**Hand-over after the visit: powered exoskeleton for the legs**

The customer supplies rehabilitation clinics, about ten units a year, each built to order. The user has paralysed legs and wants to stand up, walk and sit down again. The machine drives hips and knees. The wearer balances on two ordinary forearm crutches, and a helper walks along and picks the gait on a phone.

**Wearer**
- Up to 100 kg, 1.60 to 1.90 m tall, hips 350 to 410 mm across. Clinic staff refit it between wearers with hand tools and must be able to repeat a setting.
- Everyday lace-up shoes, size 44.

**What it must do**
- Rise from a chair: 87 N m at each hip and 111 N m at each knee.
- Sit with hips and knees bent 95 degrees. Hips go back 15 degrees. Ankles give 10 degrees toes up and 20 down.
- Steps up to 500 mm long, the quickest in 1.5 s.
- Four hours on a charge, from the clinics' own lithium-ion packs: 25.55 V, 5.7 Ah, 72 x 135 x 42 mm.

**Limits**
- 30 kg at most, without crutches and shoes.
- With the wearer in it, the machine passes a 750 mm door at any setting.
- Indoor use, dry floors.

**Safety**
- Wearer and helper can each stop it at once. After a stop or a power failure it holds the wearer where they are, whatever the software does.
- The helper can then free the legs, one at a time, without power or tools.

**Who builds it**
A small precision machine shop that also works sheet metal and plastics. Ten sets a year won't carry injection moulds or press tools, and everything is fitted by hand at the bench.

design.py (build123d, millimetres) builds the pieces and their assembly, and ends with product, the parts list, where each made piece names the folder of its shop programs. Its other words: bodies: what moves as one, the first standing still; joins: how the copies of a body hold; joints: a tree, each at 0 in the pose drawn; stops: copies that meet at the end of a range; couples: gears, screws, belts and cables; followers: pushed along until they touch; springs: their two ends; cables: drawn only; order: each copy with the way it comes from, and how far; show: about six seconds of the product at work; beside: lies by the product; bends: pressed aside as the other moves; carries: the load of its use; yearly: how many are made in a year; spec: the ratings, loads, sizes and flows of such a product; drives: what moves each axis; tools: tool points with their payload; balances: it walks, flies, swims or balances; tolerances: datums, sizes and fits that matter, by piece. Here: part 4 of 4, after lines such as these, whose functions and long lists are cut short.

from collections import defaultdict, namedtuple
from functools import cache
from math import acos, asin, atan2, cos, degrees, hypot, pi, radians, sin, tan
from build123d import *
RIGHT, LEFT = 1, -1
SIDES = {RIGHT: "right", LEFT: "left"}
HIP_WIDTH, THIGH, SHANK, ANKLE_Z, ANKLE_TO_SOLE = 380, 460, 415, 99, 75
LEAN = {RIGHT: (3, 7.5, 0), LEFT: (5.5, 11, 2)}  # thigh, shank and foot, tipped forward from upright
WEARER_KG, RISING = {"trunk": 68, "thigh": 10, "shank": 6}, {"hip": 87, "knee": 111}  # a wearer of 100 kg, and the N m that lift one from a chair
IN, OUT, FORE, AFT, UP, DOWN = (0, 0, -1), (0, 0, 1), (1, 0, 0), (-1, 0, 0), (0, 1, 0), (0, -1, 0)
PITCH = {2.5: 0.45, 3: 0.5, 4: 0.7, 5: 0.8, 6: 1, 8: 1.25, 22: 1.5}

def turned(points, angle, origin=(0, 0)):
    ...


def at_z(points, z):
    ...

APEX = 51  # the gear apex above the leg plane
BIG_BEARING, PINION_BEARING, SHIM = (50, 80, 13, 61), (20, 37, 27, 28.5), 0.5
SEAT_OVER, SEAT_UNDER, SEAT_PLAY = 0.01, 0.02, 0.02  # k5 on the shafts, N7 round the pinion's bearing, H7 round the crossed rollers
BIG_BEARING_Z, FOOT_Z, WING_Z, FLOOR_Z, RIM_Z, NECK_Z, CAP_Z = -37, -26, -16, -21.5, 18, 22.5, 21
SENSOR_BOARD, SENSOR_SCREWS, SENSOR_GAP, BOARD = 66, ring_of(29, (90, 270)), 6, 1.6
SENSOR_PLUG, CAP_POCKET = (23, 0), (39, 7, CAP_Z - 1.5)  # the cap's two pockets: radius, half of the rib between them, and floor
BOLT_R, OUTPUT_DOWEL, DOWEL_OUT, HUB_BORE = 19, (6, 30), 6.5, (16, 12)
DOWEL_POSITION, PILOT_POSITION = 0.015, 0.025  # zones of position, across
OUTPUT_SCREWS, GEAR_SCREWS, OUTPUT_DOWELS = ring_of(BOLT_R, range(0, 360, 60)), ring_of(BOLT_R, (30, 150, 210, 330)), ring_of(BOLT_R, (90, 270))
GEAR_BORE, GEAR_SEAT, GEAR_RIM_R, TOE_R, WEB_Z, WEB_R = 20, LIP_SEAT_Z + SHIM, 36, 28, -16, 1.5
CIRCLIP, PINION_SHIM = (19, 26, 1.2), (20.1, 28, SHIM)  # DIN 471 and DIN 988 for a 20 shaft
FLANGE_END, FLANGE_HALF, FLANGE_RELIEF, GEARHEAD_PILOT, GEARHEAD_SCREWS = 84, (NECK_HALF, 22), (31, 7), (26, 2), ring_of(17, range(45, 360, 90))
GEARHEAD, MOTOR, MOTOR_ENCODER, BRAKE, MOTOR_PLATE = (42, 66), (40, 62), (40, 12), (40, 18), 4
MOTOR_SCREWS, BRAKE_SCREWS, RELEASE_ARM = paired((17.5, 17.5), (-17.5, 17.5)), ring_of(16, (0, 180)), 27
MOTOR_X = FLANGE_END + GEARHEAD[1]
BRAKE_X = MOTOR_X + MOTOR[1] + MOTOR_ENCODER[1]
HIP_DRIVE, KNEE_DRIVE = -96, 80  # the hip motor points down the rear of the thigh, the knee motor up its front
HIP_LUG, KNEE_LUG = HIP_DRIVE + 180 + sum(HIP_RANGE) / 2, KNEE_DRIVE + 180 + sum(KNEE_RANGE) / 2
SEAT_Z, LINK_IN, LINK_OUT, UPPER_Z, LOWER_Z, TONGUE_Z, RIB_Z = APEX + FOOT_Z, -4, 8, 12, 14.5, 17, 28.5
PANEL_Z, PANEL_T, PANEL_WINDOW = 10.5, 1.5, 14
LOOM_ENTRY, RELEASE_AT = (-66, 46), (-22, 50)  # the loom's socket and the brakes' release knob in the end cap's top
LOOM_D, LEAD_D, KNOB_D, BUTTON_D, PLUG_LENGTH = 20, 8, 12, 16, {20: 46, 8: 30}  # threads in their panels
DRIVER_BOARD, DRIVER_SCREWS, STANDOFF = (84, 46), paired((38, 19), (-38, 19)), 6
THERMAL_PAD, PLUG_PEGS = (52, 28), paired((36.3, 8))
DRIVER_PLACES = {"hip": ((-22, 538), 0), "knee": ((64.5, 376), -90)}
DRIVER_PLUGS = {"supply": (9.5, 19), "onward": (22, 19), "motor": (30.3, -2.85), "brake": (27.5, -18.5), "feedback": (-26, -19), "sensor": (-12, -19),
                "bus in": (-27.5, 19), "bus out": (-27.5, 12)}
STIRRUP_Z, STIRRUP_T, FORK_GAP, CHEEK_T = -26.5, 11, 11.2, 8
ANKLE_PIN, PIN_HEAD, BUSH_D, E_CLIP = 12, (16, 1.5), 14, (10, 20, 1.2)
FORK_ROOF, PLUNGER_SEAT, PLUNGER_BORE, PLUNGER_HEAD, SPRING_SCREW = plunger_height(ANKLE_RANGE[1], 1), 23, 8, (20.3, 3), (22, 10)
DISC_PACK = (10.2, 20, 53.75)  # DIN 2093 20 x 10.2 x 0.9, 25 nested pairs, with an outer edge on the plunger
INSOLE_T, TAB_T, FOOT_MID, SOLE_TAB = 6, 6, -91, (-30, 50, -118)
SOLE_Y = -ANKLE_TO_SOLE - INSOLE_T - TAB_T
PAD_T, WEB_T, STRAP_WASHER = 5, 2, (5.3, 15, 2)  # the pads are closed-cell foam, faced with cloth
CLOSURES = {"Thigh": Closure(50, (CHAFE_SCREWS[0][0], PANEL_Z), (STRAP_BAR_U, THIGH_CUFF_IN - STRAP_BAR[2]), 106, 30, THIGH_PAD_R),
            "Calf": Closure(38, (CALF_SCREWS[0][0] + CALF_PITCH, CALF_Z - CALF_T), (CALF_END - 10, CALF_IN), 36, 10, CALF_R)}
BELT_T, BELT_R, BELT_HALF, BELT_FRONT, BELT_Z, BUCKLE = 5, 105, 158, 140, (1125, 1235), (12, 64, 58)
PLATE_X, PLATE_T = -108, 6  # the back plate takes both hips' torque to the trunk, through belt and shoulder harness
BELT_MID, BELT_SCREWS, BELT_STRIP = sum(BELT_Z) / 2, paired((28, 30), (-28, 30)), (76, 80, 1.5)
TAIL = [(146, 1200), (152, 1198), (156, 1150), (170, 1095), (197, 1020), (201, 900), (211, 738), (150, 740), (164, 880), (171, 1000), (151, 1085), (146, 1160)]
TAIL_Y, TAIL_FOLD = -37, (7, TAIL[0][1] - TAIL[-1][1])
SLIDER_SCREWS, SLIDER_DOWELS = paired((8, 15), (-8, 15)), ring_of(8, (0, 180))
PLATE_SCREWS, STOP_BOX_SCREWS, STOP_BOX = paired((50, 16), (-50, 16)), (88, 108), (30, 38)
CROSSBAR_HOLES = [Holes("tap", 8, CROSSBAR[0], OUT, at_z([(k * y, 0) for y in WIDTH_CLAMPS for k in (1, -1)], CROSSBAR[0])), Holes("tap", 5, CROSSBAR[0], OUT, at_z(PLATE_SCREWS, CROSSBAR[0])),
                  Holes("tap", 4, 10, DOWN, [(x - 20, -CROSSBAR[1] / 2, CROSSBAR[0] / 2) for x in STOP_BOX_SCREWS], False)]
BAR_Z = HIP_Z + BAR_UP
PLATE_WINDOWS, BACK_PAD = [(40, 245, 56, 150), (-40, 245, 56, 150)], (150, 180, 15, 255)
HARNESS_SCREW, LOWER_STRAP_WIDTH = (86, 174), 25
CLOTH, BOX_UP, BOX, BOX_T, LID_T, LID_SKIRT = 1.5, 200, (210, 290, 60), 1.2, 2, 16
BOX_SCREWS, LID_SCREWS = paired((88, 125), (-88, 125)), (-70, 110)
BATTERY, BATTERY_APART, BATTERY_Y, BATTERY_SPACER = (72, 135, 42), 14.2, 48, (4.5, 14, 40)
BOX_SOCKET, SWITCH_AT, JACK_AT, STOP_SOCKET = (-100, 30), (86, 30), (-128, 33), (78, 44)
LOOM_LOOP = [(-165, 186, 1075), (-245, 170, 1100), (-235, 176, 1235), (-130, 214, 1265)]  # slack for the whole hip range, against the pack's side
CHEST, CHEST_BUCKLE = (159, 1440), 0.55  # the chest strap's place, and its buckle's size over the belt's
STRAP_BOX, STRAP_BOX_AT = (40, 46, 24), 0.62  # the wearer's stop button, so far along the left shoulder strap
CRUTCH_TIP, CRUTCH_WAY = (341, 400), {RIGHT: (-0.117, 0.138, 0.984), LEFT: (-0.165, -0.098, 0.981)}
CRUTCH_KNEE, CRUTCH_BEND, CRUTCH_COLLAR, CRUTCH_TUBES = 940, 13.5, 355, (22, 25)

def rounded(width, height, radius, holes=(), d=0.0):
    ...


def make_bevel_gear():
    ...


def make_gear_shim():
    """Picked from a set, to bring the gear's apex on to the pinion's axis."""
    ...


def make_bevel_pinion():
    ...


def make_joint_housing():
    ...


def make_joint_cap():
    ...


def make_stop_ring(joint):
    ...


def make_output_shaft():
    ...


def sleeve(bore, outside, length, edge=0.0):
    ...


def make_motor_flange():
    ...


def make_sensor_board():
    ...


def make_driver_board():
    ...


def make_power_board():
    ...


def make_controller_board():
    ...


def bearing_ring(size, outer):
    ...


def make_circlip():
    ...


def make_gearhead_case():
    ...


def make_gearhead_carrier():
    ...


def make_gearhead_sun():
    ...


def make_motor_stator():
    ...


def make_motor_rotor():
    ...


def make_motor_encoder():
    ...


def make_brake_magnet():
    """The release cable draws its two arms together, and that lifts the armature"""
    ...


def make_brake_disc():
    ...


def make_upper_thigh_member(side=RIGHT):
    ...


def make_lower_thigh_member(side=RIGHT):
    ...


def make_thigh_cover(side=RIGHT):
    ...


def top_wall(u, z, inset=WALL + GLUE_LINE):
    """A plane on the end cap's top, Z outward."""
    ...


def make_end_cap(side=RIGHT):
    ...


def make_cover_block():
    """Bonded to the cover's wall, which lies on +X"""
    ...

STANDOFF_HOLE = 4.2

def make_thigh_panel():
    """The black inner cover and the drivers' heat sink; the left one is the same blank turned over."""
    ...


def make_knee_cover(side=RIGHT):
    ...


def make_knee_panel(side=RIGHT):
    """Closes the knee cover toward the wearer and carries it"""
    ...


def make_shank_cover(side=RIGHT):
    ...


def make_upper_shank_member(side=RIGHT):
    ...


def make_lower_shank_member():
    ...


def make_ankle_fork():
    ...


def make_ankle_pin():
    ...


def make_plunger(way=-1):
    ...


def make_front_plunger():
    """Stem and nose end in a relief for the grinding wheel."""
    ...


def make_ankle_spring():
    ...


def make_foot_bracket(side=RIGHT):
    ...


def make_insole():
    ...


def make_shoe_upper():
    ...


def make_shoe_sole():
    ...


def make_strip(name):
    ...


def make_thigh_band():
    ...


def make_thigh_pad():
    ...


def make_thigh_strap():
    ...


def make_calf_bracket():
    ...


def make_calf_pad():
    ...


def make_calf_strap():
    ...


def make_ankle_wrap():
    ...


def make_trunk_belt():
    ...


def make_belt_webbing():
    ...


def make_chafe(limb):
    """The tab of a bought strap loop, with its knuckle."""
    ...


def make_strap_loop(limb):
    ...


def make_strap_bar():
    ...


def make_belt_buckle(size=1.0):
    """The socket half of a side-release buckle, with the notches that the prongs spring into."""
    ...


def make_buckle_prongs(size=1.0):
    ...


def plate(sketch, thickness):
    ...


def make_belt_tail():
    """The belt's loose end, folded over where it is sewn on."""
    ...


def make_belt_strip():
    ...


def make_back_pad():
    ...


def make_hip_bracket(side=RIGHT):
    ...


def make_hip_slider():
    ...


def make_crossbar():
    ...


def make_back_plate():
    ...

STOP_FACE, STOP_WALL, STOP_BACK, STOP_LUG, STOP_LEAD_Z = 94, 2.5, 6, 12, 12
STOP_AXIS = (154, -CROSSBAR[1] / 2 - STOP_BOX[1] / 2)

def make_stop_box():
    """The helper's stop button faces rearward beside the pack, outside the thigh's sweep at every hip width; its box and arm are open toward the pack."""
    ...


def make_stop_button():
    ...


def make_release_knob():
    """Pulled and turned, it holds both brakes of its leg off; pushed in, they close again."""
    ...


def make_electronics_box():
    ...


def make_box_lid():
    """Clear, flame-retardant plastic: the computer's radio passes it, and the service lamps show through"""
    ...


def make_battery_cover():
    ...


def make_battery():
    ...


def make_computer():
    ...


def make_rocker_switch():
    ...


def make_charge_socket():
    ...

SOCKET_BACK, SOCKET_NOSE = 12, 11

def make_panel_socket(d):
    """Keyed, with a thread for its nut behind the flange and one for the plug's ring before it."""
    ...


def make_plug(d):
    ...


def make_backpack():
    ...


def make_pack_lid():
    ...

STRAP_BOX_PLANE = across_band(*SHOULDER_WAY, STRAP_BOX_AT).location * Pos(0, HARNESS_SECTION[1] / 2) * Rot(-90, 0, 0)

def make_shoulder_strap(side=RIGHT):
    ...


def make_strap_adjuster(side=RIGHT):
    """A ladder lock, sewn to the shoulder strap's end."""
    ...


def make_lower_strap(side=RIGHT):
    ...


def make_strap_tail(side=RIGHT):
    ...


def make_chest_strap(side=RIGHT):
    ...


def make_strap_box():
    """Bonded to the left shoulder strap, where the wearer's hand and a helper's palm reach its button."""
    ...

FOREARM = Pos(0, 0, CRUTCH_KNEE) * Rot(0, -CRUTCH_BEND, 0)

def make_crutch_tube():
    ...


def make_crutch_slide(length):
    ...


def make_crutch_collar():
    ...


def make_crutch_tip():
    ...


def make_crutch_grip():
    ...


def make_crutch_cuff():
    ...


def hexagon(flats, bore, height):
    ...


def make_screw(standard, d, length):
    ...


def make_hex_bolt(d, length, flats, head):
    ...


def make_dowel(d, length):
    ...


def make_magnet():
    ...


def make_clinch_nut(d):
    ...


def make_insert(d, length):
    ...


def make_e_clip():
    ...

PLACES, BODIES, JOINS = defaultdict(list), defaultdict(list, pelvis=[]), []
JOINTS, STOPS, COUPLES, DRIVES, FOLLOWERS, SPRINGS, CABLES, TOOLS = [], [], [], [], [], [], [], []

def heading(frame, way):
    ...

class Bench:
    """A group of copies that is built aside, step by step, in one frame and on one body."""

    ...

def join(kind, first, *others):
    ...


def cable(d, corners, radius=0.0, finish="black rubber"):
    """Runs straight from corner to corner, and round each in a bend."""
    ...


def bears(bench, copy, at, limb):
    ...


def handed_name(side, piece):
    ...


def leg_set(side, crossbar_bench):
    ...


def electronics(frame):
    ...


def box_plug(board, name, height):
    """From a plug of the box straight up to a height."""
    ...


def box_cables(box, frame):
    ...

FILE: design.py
def leg_cables(box, upper, lower):
    side, world = upper.side, Bench("", "pelvis", Location())

    def plug(joint, name, height):
        (at, angle), (x, y) = DRIVER_PLACES[joint], DRIVER_PLUGS[name]
        u, v = turned([(x, y)], angle)[0]
        return [(at[0] + u, at[1] + side * v, z) for z in (PANEL_Z + STANDOFF + BOARD, height)]

    def on_drive(joint, *points):
        angle, origin = (HIP_DRIVE, (0, THIGH)) if joint == "hip" else (KNEE_DRIVE, (0, 0))
        return [(*turned([(x, y)], angle, origin)[0], APEX + z) for x, y, z in points]

    phases = lambda joint: on_drive(joint, (MOTOR_X + 40, -39, 8), (MOTOR_X + 40, -18.4, 8))
    feedback = lambda joint: on_drive(joint, (BRAKE_X - 6, -27, 21), (BRAKE_X - 6, -8, 21))
    coil = lambda joint: on_drive(joint, (BRAKE_X + 9, -36, -9), (BRAKE_X + 9, -17.9, -9))
    sensor = lambda joint: on_drive(joint, (44, -45, 23.5), (40, -6, 24.5), (*SENSOR_PLUG, 25.5))
    top = lambda at, *outs: [top_wall(*at).from_local_coords((0, 0, out)) for out in outs]

    # The loom is plugged at both ends, and short leads run from its sockets to the boards.
    (y, z), wall, length = BOX_SOCKET, BOX[0] / 2, PLUG_LENGTH[LOOM_D]
    for d, name, dy in ((6, " leg", 2), (3, " bus", -4)):
        cable(d, box.route(*box_plug("Power board", SIDES[side] + name, z), (side * (wall - SOCKET_BACK), y + dy, z)))
    loop = [(x, -side * out, up) for x, out, up in LOOM_LOOP]
    cable(8, box.route(*[(side * (wall + length + out), y, z) for out in (0, 34)]) + world.route(*loop) + upper.route(*top(LOOM_ENTRY, length + 50, length)))
    cable(6, upper.route(*top(LOOM_ENTRY, -SOCKET_BACK, -42), (-24, 526, 42), *plug("hip", "supply", 40)[::-1]))
    cable(3, upper.route(*top((LOOM_ENTRY[0], LOOM_ENTRY[1] - 6), -SOCKET_BACK, -30), *plug("hip", "bus in", 32)[::-1]))
    cable(6, upper.route(*plug("hip", "onward", 48), (48, 516, 48), (70, 460, 48), *plug("knee", "supply", 46)[::-1]))
    cable(3, upper.route(*plug("hip", "bus out", 62), (-20, 530, 62), (48, 512, 56), (66, 460, 56), (72, 420, 54), *plug("knee", "bus in", 40)[::-1]))

    cable(5, upper.route(*plug("hip", "motor", 58), (-58, 504, 58), (-60, 400, 59), *phases("hip")))
    cable(4, upper.route(*plug("hip", "feedback", 66), (-66, 480, 66), (-60, 330, 68), *feedback("hip")))
    cable(3, upper.route(*plug("hip", "brake", 42), (-54, 506, 42), (-64, 440, 44), (-62, 300, 44), *coil("hip")))
    cable(3, upper.route(*plug("hip", "sensor", 72), (-54, 494, 73), *sensor("hip")))

    # The knee's leads lie in a zigzag, which gives the slack for the thigh's length.
    cable(5, upper.route(*plug("knee", "motor", 59), (22, 296, 59)) + lower.route((76, 245, 59), *phases("knee")))
    cable(4, upper.route(*plug("knee", "feedback", 66), (16, 300, 66)) + lower.route((64, 255, 68), *feedback("knee")))
    cable(3, upper.route(*plug("knee", "brake", 44), (16, 296, 44)) + lower.route((74, 256, 43), *coil("knee")))
    cable(3, upper.route(*plug("knee", "sensor", 36), (14, 290, 36)) + lower.route((70, 250, 35), (72, 140, 42), (64, 80, 64), *sensor("knee")))

    # Bowden cables from the release knob to the two brakes
    arm = lambda joint, *xs: on_drive(joint, *[(BRAKE_X + x, -RELEASE_ARM, 0) for x in xs])
    knob = lambda du: top((RELEASE_AT[0] + du, RELEASE_AT[1]), -34, -52)
    cable(3, upper.route(*knob(-2), (-62, 498, 51), (-56, 400, 51), *arm("hip", -40, 0)), 25)
    cable(3, upper.route(*knob(2), (42, 508, 64), (60, 440, 64), (30, 330, 52)) + lower.route(*arm("knee", BRAKE[1] + 36, BRAKE[1])), 25)


def crutch(side):
    way = Vector(CRUTCH_WAY[side]).normalized()
    bench = Bench(SIDES[side] + " crutch", "pelvis", Location(Plane((CRUTCH_TIP[0], -side * CRUTCH_TIP[1], 21 * hypot(way.X, way.Y)), x_dir=Vector(0, 1, 0).cross(way), z_dir=way)))
    parts = [("tube", Location()), ("leg", Pos(0, 0, 14)), ("stem", FOREARM * Pos(0, 0, 70)), ("collar", Pos(0, 0, CRUTCH_COLLAR)), ("collar", FOREARM * Pos(0, 0, 214) * Rot(180, 0, 0)),
             ("tip", Location()), ("grip", Location()), ("cuff", Location())]
    return [bench.add("Crutch " + part, place) for part, place in parts]

def harness(main, back_plate):
    """In the product's frame."""
    bench, front = Bench("", "pelvis", Location()), PLATE_X + PLATE_T
    belt = bench.put("Trunk belt", bench.at((BELT_FRONT, 2, BELT_Z[0]), OUT, UP), FORE, 300)
    bears(bench, belt, (0, 0, BELT_MID), "trunk")
    bench.put("Belt strip", bench.at((front + BELT_T, 0, BELT_MID), FORE, UP), OUT, 120)
    bench.each("Button screw M4x12", [(front + BELT_T + BELT_STRIP[2], y, BELT_MID + z) for y, z in BELT_SCREWS], FORE, 15)
    halves = [bench.put("Belt webbing", bench.at((BELT_FRONT + WEB_T, 14 * k, BELT_MID - 25 * k), (0, 0, k), (0, k, 0)), (1, k, 0), 40) for k in (1, -1)]
    join("sew", belt, *halves)
    buckle = [bench.add(piece, bench.at((BELT_FRONT + WEB_T, 0, BELT_MID), FORE, UP)) for piece in ("Buckle prongs", "Belt buckle")]
    bench.step(buckle, FORE, 20)
    for half, part in zip(halves, buckle):
        join("sew", half, part)
    join("sew", halves[1], bench.put("Belt tail", bench.at((TAIL[0][0], TAIL_Y, TAIL[0][1]), DOWN, FORE), FORE, 30))
    join("glue", back_plate, bench.put("Back pad", bench.at((front, 0, BAR_Z + BACK_PAD[3]), FORE, UP), FORE, 30))
    for side in SIDES:
        y, z = -side * HARNESS_SCREW[0], BAR_Z + HARNESS_SCREW[1]
        bench.put(handed_name(side, "lower strap"), in_place="threaded")
        bench.each("Strap washer", [(front + WEB_T, y, z)], FORE, 10)
        bench.each("Button screw M5x10", [(front + WEB_T + STRAP_WASHER[2], y, z)], FORE, 14)
    main.steps += bench.steps


def lay_out():
    main = Bench("exoskeleton", "pelvis", Location(Plane((PLATE_X, 0, BAR_Z), x_dir=(0, -1, 0), z_dir=(-1, 0, 0))))
    main.put("Crossbar")
    legs = {side: leg_set(side, main) for side in SIDES}
    stop = Bench("stop button", "pelvis", main.frame)
    stop.put("Stop box")
    stop.each("Stop button", [(*STOP_AXIS, STOP_FACE)], OUT, 40)
    stop.put("Button nut", stop.at((*STOP_AXIS, STOP_FACE - STOP_WALL), IN), path=stop.path((0, 0, -19), (-40, 0, 0)))
    main.take(stop, DOWN, 30)
    main.each("Cap screw M4x20", [(x, y - STOP_LUG, z) for x, y, z in CROSSBAR_HOLES[2].mouths], DOWN, 22)
    back_plate = main.put("Back plate", Pos(0, 0, -PLATE_T), IN, 20)
    main.each("Button screw M5x12", at_z(PLATE_SCREWS, -PLATE_T), IN)

    pack = Bench("backpack", "pelvis", Location())
    pack.step([pack.add(piece) for piece in ("Backpack", *[handed_name(side, part) for side in SIDES for part in ("shoulder strap", "strap adjuster", "strap tail", "chest strap")])]
              + [pack.add(piece, pack.at((CHEST[0], 0, CHEST[1]), FORE, UP)) for piece in ("Chest buckle", "Chest prongs")])
    chest = Bench("chest stop", "pelvis", STRAP_BOX_PLANE)
    holder = chest.put("Strap box")
    chest.each("Stop button", [(0, 0, STRAP_BOX[2])], OUT)
    chest.each("Button nut", [(0, 0, STRAP_BOX[2] - STOP_WALL)], IN)
    pack.take(chest, heading(STRAP_BOX_PLANE, OUT), 20)
    join("glue", holder, handed_name(LEFT, "shoulder strap") + "-1")
    box = electronics(main.frame * Pos(0, BOX_UP, CLOTH))
    pack.take(box, OUT, 360)
    box_cables(box, main)
    main.take(pack, UP, 500)
    main.each("Button screw M5x12", at_z(turned(BOX_SCREWS, 0, (0, BOX_UP)), -PLATE_T), IN)
    world = Bench("", "pelvis", Location())
    world.put("Pack lid", way=OUT, travel=120)  # a flap that opens to the main switch and the box
    harness(main, back_plate)
    for side, (upper, lower, foot, insole) in legs.items():
        leg_cables(box, upper, lower)
        for bench, wall in ((box, Plane((side * BOX[0] / 2, *BOX_SOCKET), z_dir=(side, 0, 0))), (upper, top_wall(*LOOM_ENTRY))):
            ends = Bench("", bench.body, bench.frame, bench.side)
            ends.each("Loom plug", [wall.origin], wall.z_dir, 50)
            world.steps += ends.steps
        place = foot.at((0, SOLE_Y, FOOT_MID), UP, FORE)
        shoe = [foot.add(piece, place) for piece in ("Shoe upper", "Shoe sole")]
        world.step(shoe, in_place="tied")  # the wearer pulls the shoe over foot and insole, and laces it
        join("rests", f"{handed_name(side, 'foot bracket')}-1", shoe[1])
    held = [crutch(side) for side in SIDES]
    for parts in held:
        world.step(parts, FORE, 300)
    return main.steps + world.steps, held


ORDER, CRUTCHES = lay_out()


def copies(name, piece):
    return [place * piece for place in PLACES[name]]


if __name__ == "__main__":
    assembly = Compound(children=[
        *copies("Crossbar", make_crossbar()),  # Crossbar
        *copies("Joint housing", make_joint_housing()),  # Joint housing
        *copies("Big bearing outer ring", bearing_ring(BIG_BEARING, True)),  # Big bearing outer ring
        *copies("Big bearing inner ring", bearing_ring(BIG_BEARING, False)),  # Big bearing inner ring
        *copies("Knee stop ring", make_stop_ring("knee")),  # Knee stop ring
        *copies("Hip stop ring", make_stop_ring("hip")),  # Hip stop ring
        *copies("Output shaft", make_output_shaft()),  # Output shaft
        *copies("Gear shim", make_gear_shim()),  # Gear shim
        *copies("Bevel gear", make_bevel_gear()),  # Bevel gear
        *copies("Bevel pinion", make_bevel_pinion()),  # Bevel pinion
        *copies("Pinion shim", sleeve(*PINION_SHIM)),  # Pinion shim
        *copies("Pinion bearing outer ring", bearing_ring(PINION_BEARING, True)),  # Pinion bearing outer ring
        *copies("Pinion bearing inner ring", bearing_ring(PINION_BEARING, False)),  # Pinion bearing inner ring
        *copies("Circlip", make_circlip()),  # Circlip
        *copies("Motor flange", make_motor_flange()),  # Motor flange
        *copies("Gearhead case", make_gearhead_case()),  # Gearhead case
        *copies("Gearhead carrier", make_gearhead_carrier()),  # Gearhead carrier
        *copies("Gearhead sun", make_gearhead_sun()),  # Gearhead sun
        *copies("Motor stator", make_motor_stator()),  # Motor stator
        *copies("Motor rotor", make_motor_rotor()),  # Motor rotor
        *copies("Motor encoder", make_motor_encoder()),  # Motor encoder
        *copies("Brake magnet", make_brake_magnet()),  # Brake magnet
        *copies("Brake disc", make_brake_disc()),  # Brake disc
        *copies("Joint cap", make_joint_cap()),  # Joint cap
        *copies("Sensor magnet", make_magnet()),  # Sensor magnet
        *copies("Board spacer", sleeve(3.2, 6, SENSOR_GAP)),  # Board spacer
        *copies("Sensor board", make_sensor_board()),  # Sensor board
        *copies("Right lower thigh member", make_lower_thigh_member(RIGHT)),  # Right lower thigh member
        *copies("Right knee panel", make_knee_panel(RIGHT)),  # Right knee panel
        *copies("Right upper thigh member", make_upper_thigh_member(RIGHT)),  # Right upper thigh member
        *copies("Thigh panel", make_thigh_panel()),  # Thigh panel
        *copies("Thermal pad", plate(rounded(*THERMAL_PAD, 2), STANDOFF - PANEL_T)),  # Thermal pad
        *copies("Driver board", make_driver_board()),  # Driver board
        *copies("Thigh band", make_thigh_band()),  # Thigh band
        *copies("Strap bar", make_strap_bar()),  # Strap bar
        *copies("Thigh pad", make_thigh_pad()),  # Thigh pad
        *copies("Right upper shank member", make_upper_shank_member(RIGHT)),  # Right upper shank member
        *copies("Right shank cover", make_shank_cover(RIGHT)),  # Right shank cover
        *copies("Calf bracket", make_calf_bracket()),  # Calf bracket
        *copies("Ankle fork", make_ankle_fork()),  # Ankle fork
        *copies("Ankle bush", sleeve(ANKLE_PIN + 0.08, BUSH_D + 0.06, CHEEK_T)),  # Ankle bush
        *copies("Right foot bracket", make_foot_bracket(RIGHT)),  # Right foot bracket
        *copies("Insole", make_insole()),  # Insole
        *copies("Ankle pin", make_ankle_pin()),  # Ankle pin
        *copies("Ankle clip", make_e_clip()),  # Ankle clip
        *copies("Plunger", make_plunger()),  # Plunger
        *copies("Ankle spring", make_ankle_spring()),  # Ankle spring
        *copies("Front plunger", make_front_plunger()),  # Front plunger
        *copies("Disc spring pack", sleeve(*DISC_PACK)),  # Disc spring pack
        *copies("Spring screw", make_screw("ISO4026", *SPRING_SCREW)),  # Spring screw
        *copies("Lower shank member", make_lower_shank_member()),  # Lower shank member
        *copies("Ankle wrap", make_ankle_wrap()),  # Ankle wrap
        *copies("Calf pad", make_calf_pad()),  # Calf pad
        *copies("Calf strap", make_calf_strap()),  # Calf strap
        *copies("Calf chafe", make_chafe("Calf")),  # Calf chafe
        *copies("Calf loop", make_strap_loop("Calf")),  # Calf loop
        *copies("Calf loop tape", make_strip("Calf loop tape")),  # Calf loop tape
        *copies("Calf hook tape", make_strip("Calf hook tape")),  # Calf hook tape
        *copies("Right knee cover", make_knee_cover(RIGHT)),  # Right knee cover
        *copies("Right thigh cover", make_thigh_cover(RIGHT)),  # Right thigh cover
        *copies("Right end cap", make_end_cap(RIGHT)),  # Right end cap
        *copies("Loom socket", make_panel_socket(LOOM_D)),  # Loom socket
        *copies("Loom socket nut", hexagon(24, LOOM_D, 4)),  # Loom socket nut
        *copies("Loom plug", make_plug(LOOM_D)),  # Loom plug
        *copies("Release knob", make_release_knob()),  # Release knob
        *copies("Knob nut", hexagon(15, KNOB_D, 4)),  # Knob nut
        *copies("Cover block", make_cover_block()),  # Cover block
        *copies("Thigh strap", make_thigh_strap()),  # Thigh strap
        *copies("Thigh chafe", make_chafe("Thigh")),  # Thigh chafe
        *copies("Thigh loop", make_strap_loop("Thigh")),  # Thigh loop
        *copies("Thigh loop tape", make_strip("Thigh loop tape")),  # Thigh loop tape
        *copies("Thigh hook tape", make_strip("Thigh hook tape")),  # Thigh hook tape
        *copies("Hip slider", make_hip_slider()),  # Hip slider
        *copies("Right hip bracket", make_hip_bracket(RIGHT)),  # Right hip bracket
        *copies("Left lower thigh member", make_lower_thigh_member(LEFT)),  # Left lower thigh member
        *copies("Left knee panel", make_knee_panel(LEFT)),  # Left knee panel
        *copies("Left upper thigh member", make_upper_thigh_member(LEFT)),  # Left upper thigh member
        *copies("Left upper shank member", make_upper_shank_member(LEFT)),  # Left upper shank member
        *copies("Left shank cover", make_shank_cover(LEFT)),  # Left shank cover
        *copies("Left foot bracket", make_foot_bracket(LEFT)),  # Left foot bracket
        *copies("Left knee cover", make_knee_cover(LEFT)),  # Left knee cover
        *copies("Left thigh cover", make_thigh_cover(LEFT)),  # Left thigh cover
        *copies("Left end cap", make_end_cap(LEFT)),  # Left end cap
        *copies("Left hip bracket", make_hip_bracket(LEFT)),  # Left hip bracket
        *copies("Stop box", make_stop_box()),  # Stop box
        *copies("Stop button", make_stop_button()),  # Stop button
        *copies("Button nut", hexagon(20, BUTTON_D, 4)),  # Button nut
        *copies("Back plate", make_back_plate()),  # Back plate
        *copies("Backpack", make_backpack()),  # Backpack
        *copies("Right shoulder strap", make_shoulder_strap(RIGHT)),  # Right shoulder strap
        *copies("Right strap adjuster", make_strap_adjuster(RIGHT)),  # Right strap adjuster
        *copies("Right lower strap", make_lower_strap(RIGHT)),  # Right lower strap
        *copies("Right chest strap", make_chest_strap(RIGHT)),  # Right chest strap
        *copies("Right strap tail", make_strap_tail(RIGHT)),  # Right strap tail
        *copies("Left shoulder strap", make_shoulder_strap(LEFT)),  # Left shoulder strap
        *copies("Left strap adjuster", make_strap_adjuster(LEFT)),  # Left strap adjuster
        *copies("Left lower strap", make_lower_strap(LEFT)),  # Left lower strap
        *copies("Left chest strap", make_chest_strap(LEFT)),  # Left chest strap
        *copies("Left strap tail", make_strap_tail(LEFT)),  # Left strap tail
        *copies("Chest buckle", make_belt_buckle(CHEST_BUCKLE)),  # Chest buckle
        *copies("Chest prongs", make_buckle_prongs(CHEST_BUCKLE)),  # Chest prongs
        *copies("Strap box", make_strap_box()),  # Strap box
        *copies("Electronics box", make_electronics_box()),  # Electronics box
        *copies("Main switch", make_rocker_switch()),  # Main switch
        *copies("Charge socket", make_charge_socket()),  # Charge socket
        *copies("Stop socket", make_panel_socket(LEAD_D)),  # Stop socket
        *copies("Stop plug", make_plug(LEAD_D)),  # Stop plug
        *copies("Socket nut", hexagon(11, 8, 2)),  # Socket nut
        *copies("Power board", make_power_board()),  # Power board
        *copies("Controller board", make_controller_board()),  # Controller board
        *copies("Computer", make_computer()),  # Computer
        *copies("Battery", make_battery()),  # Battery
        *copies("Battery spacer", sleeve(*BATTERY_SPACER)),  # Battery spacer
        *copies("Battery cover", make_battery_cover()),  # Battery cover
        *copies("Box lid", make_box_lid()),  # Box lid
        *copies("Pack lid", make_pack_lid()),  # Pack lid
        *copies("Trunk belt", make_trunk_belt()),  # Trunk belt
        *copies("Belt strip", make_belt_strip()),  # Belt strip
        *copies("Belt webbing", make_belt_webbing()),  # Belt webbing
        *copies("Belt buckle", make_belt_buckle()),  # Belt buckle
        *copies("Buckle prongs", make_buckle_prongs()),  # Buckle prongs
        *copies("Belt tail", make_belt_tail()),  # Belt tail
        *copies("Back pad", make_back_pad()),  # Back pad
        *copies("Shoe upper", make_shoe_upper()),  # Shoe upper
        *copies("Shoe sole", make_shoe_sole()),  # Shoe sole
        *copies("Crutch tube", make_crutch_tube()),  # Crutch tube
        *copies("Crutch leg", make_crutch_slide(700)),  # Crutch leg
        *copies("Crutch stem", make_crutch_slide(225)),  # Crutch stem
        *copies("Crutch collar", make_crutch_collar()),  # Crutch collar
        *copies("Crutch tip", make_crutch_tip()),  # Crutch tip
        *copies("Crutch grip", make_crutch_grip()),  # Crutch grip
        *copies("Crutch cuff", make_crutch_cuff()),  # Crutch cuff
        *copies("Cap screw M4x12", make_screw("ISO4762", 4, 12)),  # Cap screw M4x12
        *copies("Cap screw M3x10", make_screw("ISO4762", 3, 10)),  # Cap screw M3x10
        *copies("Cap screw M3x25", make_screw("ISO4762", 3, 25)),  # Cap screw M3x25
        *copies("Cap screw M4x20", make_screw("ISO4762", 4, 20)),  # Cap screw M4x20
        *copies("Button screw M3x12", make_screw("ISO7380", 3, 12)),  # Button screw M3x12
        *copies("Dowel 5x12", make_dowel(5, 12)),  # Dowel 5x12
        *copies("Dowel 6x16", make_dowel(6, 16)),  # Dowel 6x16
        *copies("Insert M3x5", make_insert(3, 5)),  # Insert M3x5
        *copies("Countersunk screw M3x8", make_screw("ISO10642", 3, 8)),  # Countersunk screw M3x8
        *copies("Washer M6", sleeve(6.4, 12, 1.6)),  # Washer M6
        *copies("Cap screw M6x16", make_screw("ISO4762", 6, 16)),  # Cap screw M6x16
        *copies("Standoff M3x6", sleeve(3, STANDOFF_HOLE, STANDOFF)),  # Standoff M3x6
        *copies("Button screw M3x6", make_screw("ISO7380", 3, 6)),  # Button screw M3x6
        *copies("Button screw M4x6", make_screw("ISO7380", 4, 6)),  # Button screw M4x6
        *copies("Button screw M4x10", make_screw("ISO7380", 4, 10)),  # Button screw M4x10
        *copies("Insert M4x6", make_insert(4, 6)),  # Insert M4x6
        *copies("Button screw M4x12", make_screw("ISO7380", 4, 12)),  # Button screw M4x12
        *copies("Countersunk screw M6x20", make_screw("ISO10642", 6, 20)),  # Countersunk screw M6x20
        *copies("Countersunk screw M3x12", make_screw("ISO10642", 3, 12)),  # Countersunk screw M3x12
        *copies("Countersunk screw M4x16", make_screw("ISO10642", 4, 16)),  # Countersunk screw M4x16
        *copies("Countersunk screw M5x12", make_screw("ISO10642", 5, 12)),  # Countersunk screw M5x12
        *copies("Countersunk screw M6x25", make_screw("ISO10642", 6, 25)),  # Countersunk screw M6x25
        *copies("Button screw M3x10", make_screw("ISO7380", 3, 10)),  # Button screw M3x10
        *copies("Button screw M5x6", make_screw("ISO7380", 5, 6)),  # Button screw M5x6
        *copies("Button screw M5x8", make_screw("ISO7380", 5, 8)),  # Button screw M5x8
        *copies("Button screw M5x10", make_screw("ISO7380", 5, 10)),  # Button screw M5x10
        *copies("Button screw M5x16", make_screw("ISO7380", 5, 16)),  # Button screw M5x16
        *copies("Cap screw M6x25", make_screw("ISO4762", 6, 25)),  # Cap screw M6x25
        *copies("Hexagon bolt M8x25", make_hex_bolt(8, 25, 13, 5.3)),  # Hexagon bolt M8x25
        *copies("Dowel 6x30", make_dowel(*OUTPUT_DOWEL)),  # Dowel 6x30
        *copies("Strap washer", sleeve(*STRAP_WASHER)),  # Strap washer
        *copies("Washer M8", sleeve(8.4, 16, 1.6)),  # Washer M8
        *copies("Button screw M5x12", make_screw("ISO7380", 5, 12)),  # Button screw M5x12
        *copies("Clinch nut M5", make_clinch_nut(5)),  # Clinch nut M5
        *copies("Clinch nut M4", make_clinch_nut(4)),  # Clinch nut M4
        *copies("Clinch nut M3", make_clinch_nut(3)),  # Clinch nut M3
        *copies("Cap screw M4x45", make_screw("ISO4762", 4, 45)),  # Cap screw M4x45
    ])

# ================================================================ the product
BLACK, WHITE, BLUE, WEBBING = "#1d1d1f anodised", "#f1f1f4 paint", "#1b78a8 fabric", "#17171a fabric"
GEARHEAD_NAME = "planetary gearbox 42 mm, three stages, 81:1, 35 N m, 44 N m peak, shaft splined ISO 14 6x11x14"
MOTOR_NAME = "brushless motor 40 mm 24 V 170 W 7000 rpm with Hall sensors and 500-line encoder"
BRAKE_NAME = "power-off brake 24 V 6 W 0.6 N m with manual release lever"
LOOM_NAME = "keyed panel socket 20 mm, 2 poles of 25 A and 5 of 5 A"
PACK_NAME, CRUTCH_NAME, SHOE_NAME = "nylon backpack 25 l with load-bearing harness", "adjustable forearm crutch", "leather shoe, size 44"


def made(name, material, finish, **more):
    return {name: {"folder": name.lower().replace(" ", "_"), "material": material, "finish": finish, **more}}


def made_pair(name, material, finish):
    return {**made(handed_name(RIGHT, name), material, finish), **made(handed_name(LEFT, name), material, finish)}


def bought(name, material, finish, grams=None, **more):
    return {"bought": name, "material": material, "finish": finish, **({"grams": grams} if grams else {}), **more}


def thread(d, start, end, at=(0, 0), male=False, pitch=None):
    return {"male": male, "d": d, "pitch": pitch or PITCH[d], "from": [*at, start], "to": [*at, end]}


def socket_threads(d):
    return [thread(d, 0, -SOCKET_BACK, male=True, pitch=1), thread(d, 2, SOCKET_NOSE, male=True, pitch=1)]


def bearing(name, sold_as, grams):
    return {f"{name} outer ring": bought(sold_as, "steel", "steel", round(0.6 * grams)), f"{name} inner ring": bought(sold_as, "steel", "steel", round(0.4 * grams))}


STANDARDS = {"Hexagon bolt": "ISO4017", "Cap screw": "ISO4762", "Button screw": "ISO7380", "Countersunk screw": "ISO10642", "Dowel": "ISO2338", "Washer": "ISO7089", "Insert": "INSERT", "Clinch nut": "CLINCH", "Standoff": "STANDOFF"}
PIECES = {
    **made("Joint housing", "aluminium 7075-T6", BLACK),
    **made("Joint cap", "aluminium 7075-T6", BLACK),
    **made("Motor flange", "aluminium 7075-T6", "aluminium"),
    **made("Output shaft", "aluminium 7075-T6", "aluminium"),
    **made("Hip stop ring", "aluminium 7075-T6", BLACK),
    **made("Knee stop ring", "aluminium 7075-T6", BLACK),
    **made("Gear shim", "stainless steel 304", "stainless steel"),
    **made("Bevel gear", "case-hardening steel 16MnCr5", "steel"),
    **made("Bevel pinion", "case-hardening steel 16MnCr5", "steel"),
    **made("Sensor board", "FR4", "green plastic"),
    **made("Driver board", "FR4", "green plastic"),
    **made("Power board", "FR4", "green plastic"),
    **made("Controller board", "FR4", "green plastic"),
    **made_pair("upper thigh member", "aluminium 7075-T6", BLACK),
    **made_pair("lower thigh member", "aluminium 7075-T6", BLACK),
    **made_pair("thigh cover", "ABS", WHITE),
    **made_pair("end cap", "PA12", "black plastic"),
    **made("Cover block", "PA12", "black plastic"),
    **made("Thigh panel", "aluminium 5052-H32", BLACK),
    **made_pair("knee cover", "PA12", "#252722 paint"),
    **made_pair("knee panel", "PA12", "black plastic"),
    **made_pair("shank cover", "PA12", WHITE),
    **made_pair("upper shank member", "aluminium 7075-T6", BLACK),
    **made("Lower shank member", "aluminium 7075-T6", BLACK),
    **made("Ankle fork", "aluminium 7075-T6", BLACK),
    **made("Ankle pin", "stainless steel 303", "stainless steel"),
    **made("Plunger", "phosphor bronze", "bronze"),
    **made("Front plunger", "case-hardening steel 16MnCr5", "steel"),
    **made("Ankle spring", "spring steel", "steel"),
    **made_pair("foot bracket", "aluminium 7075-T6", BLACK),
    **made("Insole", "aluminium 7075-T6", WHITE),
    **made("Thigh band", "aluminium 7075-T6", "aluminium"),
    **made("Strap bar", "aluminium 7075-T6", "aluminium"),
    **made("Thigh pad", "foam", BLUE),
    **made("Thigh strap", "fabric", WEBBING),
    **made("Calf bracket", "aluminium 7075-T6", "aluminium"),
    **made("Calf pad", "foam", BLUE),
    **made("Calf strap", "fabric", WEBBING),
    **made("Ankle wrap", "fabric", WEBBING),
    **made("Trunk belt", "fabric", WEBBING),
    **made("Belt webbing", "fabric", WEBBING),
    **made("Belt tail", "fabric", WEBBING),
    **made("Belt strip", "aluminium 5052-H32", BLACK),
    **made("Back pad", "foam", WEBBING),
    **made_pair("hip bracket", "aluminium 7075-T6", BLACK),
    **made("Hip slider", "aluminium 7075-T6", BLACK),
    **made("Crossbar", "aluminium 7075-T6", BLACK),
    **made("Back plate", "aluminium 7075-T6", BLACK),
    **made("Stop box", "PA12", "black plastic"),
    **made("Strap box", "PA12", "black plastic"),
    **made("Electronics box", "aluminium 5052-H32", "aluminium"),
    **made("Box lid", "PC V0", "clear"),
    **made("Battery cover", "aluminium 5052-H32", "aluminium"),
    **{name: {"bought": f"{STANDARDS[kind]} {size}"} for name in PLACES for kind, _, size in [name.rpartition(" ")] if kind in STANDARDS},
    **bearing("Big bearing", "sealed crossed-roller bearing 50x80x13, static rating 20.9 kN", 290),
    **bearing("Pinion bearing", "matched back-to-back pair of tapered roller bearings 32904 20x37x27", 115),
    "Pinion shim": bought("shim ring DIN 988 20x28x0.5", "steel", "steel"),
    "Circlip": bought("circlip DIN 471 20x1.2", "spring steel", "blackened steel"),
    "Gearhead case": bought(GEARHEAD_NAME, "steel", "stainless steel", 330, threads=[thread(4, FLANGE_END, FLANGE_END + 10, p) for p in GEARHEAD_SCREWS] + [thread(3, MOTOR_X, MOTOR_X - 8, p) for p in MOTOR_SCREWS]),
    "Gearhead carrier": bought(GEARHEAD_NAME, "steel", "steel", 140),
    "Gearhead sun": bought(GEARHEAD_NAME, "steel", "steel", 10),
    "Motor stator": bought(MOTOR_NAME, "steel", "black paint", 290),
    "Motor rotor": bought(MOTOR_NAME, "steel", "steel", 100),
    "Motor encoder": bought(MOTOR_NAME, "aluminium", "black plastic", 25, threads=[thread(3, BRAKE_X, BRAKE_X - 9, p) for p in BRAKE_SCREWS]),
    "Brake magnet": bought(BRAKE_NAME, "steel", "zinc steel", 105),
    "Brake disc": bought(BRAKE_NAME, "steel", "steel", 15),
    "Sensor magnet": {"bought": "MAGNET 6x3"},
    "Board spacer": bought("round spacer 3.2x6x6", "PA6", "white plastic"),
    "Thermal pad": bought("silicone thermal gap pad 5 mm, 3 W/mK", "silicone", "grey rubber"),
    "Ankle bush": bought("steel-backed PTFE plain bush 12x14x8", "steel", "bronze"),
    "Ankle clip": {"bought": "DIN6799 10"},
    "Disc spring pack": bought("disc springs DIN 2093 20x10.2x0.9, 1.45 high, 25 nested pairs in series, free length 58.75, 202 N/mm", "spring steel", "blackened steel", 82),
    "Spring screw": bought("set screw M22x1.5x10, flat point", "steel", "blackened steel", threads=[thread(SPRING_SCREW[0], 0, -SPRING_SCREW[1], male=True)]),
    "Strap washer": bought("heavy washer DIN 7349 5.3x15x2", "steel", "zinc steel"),
    **{f"{limb} {part}": bought(f"{sold_as} for {c.width} mm webbing", material, finish) for limb, c in CLOSURES.items() for part, sold_as, material, finish in (
        ("chafe", "orthotic chafe with steel loop", "PA6", "black plastic"), ("loop", "orthotic chafe with steel loop", "steel", "black paint" if limb == "Thigh" else "nickel"),
        ("loop tape", "hook-and-loop tape", "fabric", WEBBING), ("hook tape", "hook-and-loop tape", "fabric", WEBBING))},
    **{name: bought("side-release buckle for 50 mm webbing", "acetal (POM)", "black plastic", 15) for name in ("Belt buckle", "Buckle prongs")},
    "Loom socket": bought(LOOM_NAME, "PA6", "black plastic", 14, threads=socket_threads(LOOM_D)),
    "Loom plug": bought(LOOM_NAME.replace("panel socket", "plug"), "PA6", "black plastic", 22, threads=[thread(LOOM_D, 4, SOCKET_NOSE, pitch=1)]),
    "Loom socket nut": bought("panel nut M20x1", "PA6", "black plastic", threads=[thread(LOOM_D, 4, 0, pitch=1)]),
    "Stop socket": bought("keyed panel socket M8, 3 poles, 4 A", "brass", "nickel", 5, threads=socket_threads(LEAD_D)),
    "Stop plug": bought("keyed plug M8, 3 poles, 4 A", "PA6", "black plastic", 5, threads=[thread(LEAD_D, 4, SOCKET_NOSE, pitch=1)]),
    "Release knob": bought("twist-to-lock pull knob with two Bowden cables", "PA6", "black plastic", 25, threads=[thread(KNOB_D, 0, -12, male=True, pitch=1)]),
    "Knob nut": bought("panel nut M12x1", "PA6", "black plastic", threads=[thread(KNOB_D, 4, 0, pitch=1)]),
    "Stop button": bought("latching emergency stop button 16 mm, normally closed, 24 V 3 A", "PA6", "#b5221c plastic", 20, threads=[thread(BUTTON_D, 0, -14, male=True, pitch=1)]),
    "Button nut": bought("panel nut M16x1", "PA6", "black plastic", threads=[thread(BUTTON_D, 4, 0, pitch=1)]),
    "Main switch": {"bought": "SWITCH rocker"},
    "Charge socket": {"bought": "JACK 5.5x2.1"},
    "Socket nut": bought("panel nut M8x1", "brass", "nickel", threads=[thread(8, 2, 0, pitch=1)]),
    "Battery": bought("lithium-ion battery pack 7S2P 25.55 V 5.7 Ah 30 A with protection board and thermistor", "PVC", "#2a56b0 plastic", 740),
    "Battery spacer": bought("round spacer 4.5x14x40", "PA6", "white plastic"),
    "Computer": bought("single-board computer with Bluetooth and Wi-Fi 5 V 2.5 W", "FR4", "green plastic", 40),
    "Backpack": bought(PACK_NAME, "fabric", WEBBING, 480),
    **{handed_name(side, part): bought(PACK_NAME, "fabric", finish, grams) for side in SIDES
       for part, finish, grams in (("shoulder strap", WEBBING, 45), ("lower strap", WEBBING, 9), ("chest strap", WEBBING, 3), ("strap tail", "#2c3440 fabric", 8))},
    **{name: bought(PACK_NAME, "acetal (POM)", "black plastic", 5) for name in ("Right strap adjuster", "Left strap adjuster", "Chest buckle", "Chest prongs")},
    "Pack lid": bought(PACK_NAME, "fabric", WEBBING, 120),
    "Shoe upper": bought(SHOE_NAME, "leather", "#2b333e leather", 160),
    "Shoe sole": bought(SHOE_NAME, "rubber", "#8d7a5e rubber", 240),
    **{"Crutch " + part: bought(CRUTCH_NAME, "aluminium", "aluminium", grams) for part, grams in (("tube", 185), ("leg", 130), ("stem", 40))},
    **{"Crutch " + part: bought(CRUTCH_NAME, "PP", "#77797d plastic", grams) for part, grams in (("grip", 120), ("cuff", 80), ("collar", 5))},
    "Crutch tip": bought(CRUTCH_NAME, "rubber", "#6d6d70 rubber", 50)}


def stride(swing, hip, knee, stance_hip, stance_knee, seconds):
    """One moment of the gait: flexion of the swinging and the standing leg, from straight."""
    move = {}
    for side, angles in ((swing, (hip, knee)), (-swing, (stance_hip, stance_knee))):
        move[SIDES[side] + " hip"], move[SIDES[side] + " knee"] = angles[0] + LEAN[side][0], angles[1] - LEAN[side][1] + LEAN[side][0]
    return {"move": move, "seconds": seconds}


def close_places(points, side=RIGHT, zone=DOWEL_POSITION):
    return [{"at": [round(side * x, 2), round(y, 2), z], "position": zone} for x, y, z in points]


# Dowels that carry torque in pairs have their holes held close, and so have the gear's pilot and bore.
TOLERANCES = {"Output shaft": {"features": close_places(at_z(OUTPUT_DOWELS, BIG_BEARING_Z)) + close_places([((GEAR_BORE - SEAT_PLAY) / 2, 0, WEB_Z - 2)], zone=PILOT_POSITION)},
              "Bevel gear": {"features": close_places(at_z([*OUTPUT_DOWELS, (0, 0)], WEB_Z - 2))},
              "Hip slider": {"features": close_places(at_z(SLIDER_DOWELS, -2))},
              **{handed_name(side, link): {"features": close_places(at_z(turned(OUTPUT_DOWELS, lug), LINK_OUT - 2), side)}
                 for link, lug in (("hip bracket", HIP_LUG), ("upper shank member", KNEE_LUG)) for side in SIDES}}

product = {
    "name": "Powered hip and knee exoskeleton",
    "yearly": 10,
    "pieces": PIECES,
    "bodies": dict(BODIES),
    "joins": JOINS,
    "joints": JOINTS,
    "stops": STOPS,
    "couples": COUPLES,
    "followers": FOLLOWERS,
    "springs": SPRINGS,
    "bends": [["Belt tail-1", "Strap bar-1"]],  # the belt's spare end hangs free, and the right thigh pushes it aside in sitting down
    "drives": DRIVES,
    # Pack rail: two packs in parallel, each with its own protection, 25.55 V (21 to 29.4), 11.4 Ah, on 5 mm leads to the power board; charged at 29.4 V, 3.5 A through the socket and its 5 A fuse.
    # Logic rail: pack rail through a 3 A fuse and the main switch (3 mm lead); it stays on in a stop. 5 V, 1 A from it feeds the controller (4 mm lead) and the computer (3 mm lead).
    # Safe rail, 1.2 A: logic rail through both stop buttons in series (4 mm leads). It alone feeds the relay coils, the drivers' gate supplies and the four brakes,
    #   so a stop closes every brake and shuts every bridge without any software, even with a relay welded; no motor can feed it back.
    # Drive rails, 15 A a leg: pack rail through a 20 A fuse and a 30 A DC relay each. They are precharged from the safe rail before the controller's run signal closes the relays.
    # Each leg: an 8 mm loom (2 x 2.5 mm2 drive rail, 5 x 0.25 mm2 logic rail, safe rail and CAN), plugged at the box and at the thigh; a 6 mm and a 3 mm lead run on to each driver.
    # Each driver: motor phases (5 mm lead, 8 A rated, 20 A peak), Hall sensors, encoder and winding thermistor (4 mm lead, 5 V), the joint's sensor board (3 mm lead, 3.3 V),
    #   and the brake (3 mm lead, 24 V, 0.25 A to lift and half that to hold). There is no fan: the drivers lie on the thigh panel.
    # The lamps on the boards are for service, with the pack open and the thigh covers off; the wearer has the buzzer and the helper's phone.
    "cables": CABLES,
    "tools": TOOLS,  # belt and cuffs carry the wearer's trunk, thighs and shanks
    "carries": [{"on": ["Insole-1", "Insole-2"], "newtons": 1000}],
    # The spring screws and every screw in metal go in with medium threadlocker, and the dowels with retaining compound;
    # only the clamps of the settings go in dry, at 9 N m (M6) and 20 N m (M8), and the four screws of the box's plastic lid, at 0.4 N m.
    "order": ORDER,
    "tolerances": TOLERANCES,
    "balances": True,  # it walks, and its wearer keeps the balance with the crutches
    "beside": sum(CRUTCHES, []),
    "show": [moment for swing in (RIGHT, LEFT) for moment in (stride(swing, 6, 48, -3, 5, 0.7), stride(swing, 28, 64, -8, 3, 0.7), stride(swing, 22, 14, -14, 4, 0.8))]
            + [stride(RIGHT, 14, 56, 4, 8, 0.8), {"move": {f"{leg} {joint}": 0 for leg in SIDES.values() for joint in ("hip", "knee")}, "seconds": 0.8}],
    "spec": {"grams": 25000, "volts": 25.55, "run_hours": 4,
             "loads": [{"joint": f"{leg} {joint}", "newton_metres": torque} for leg in SIDES.values() for joint, torque in RISING.items()]}}
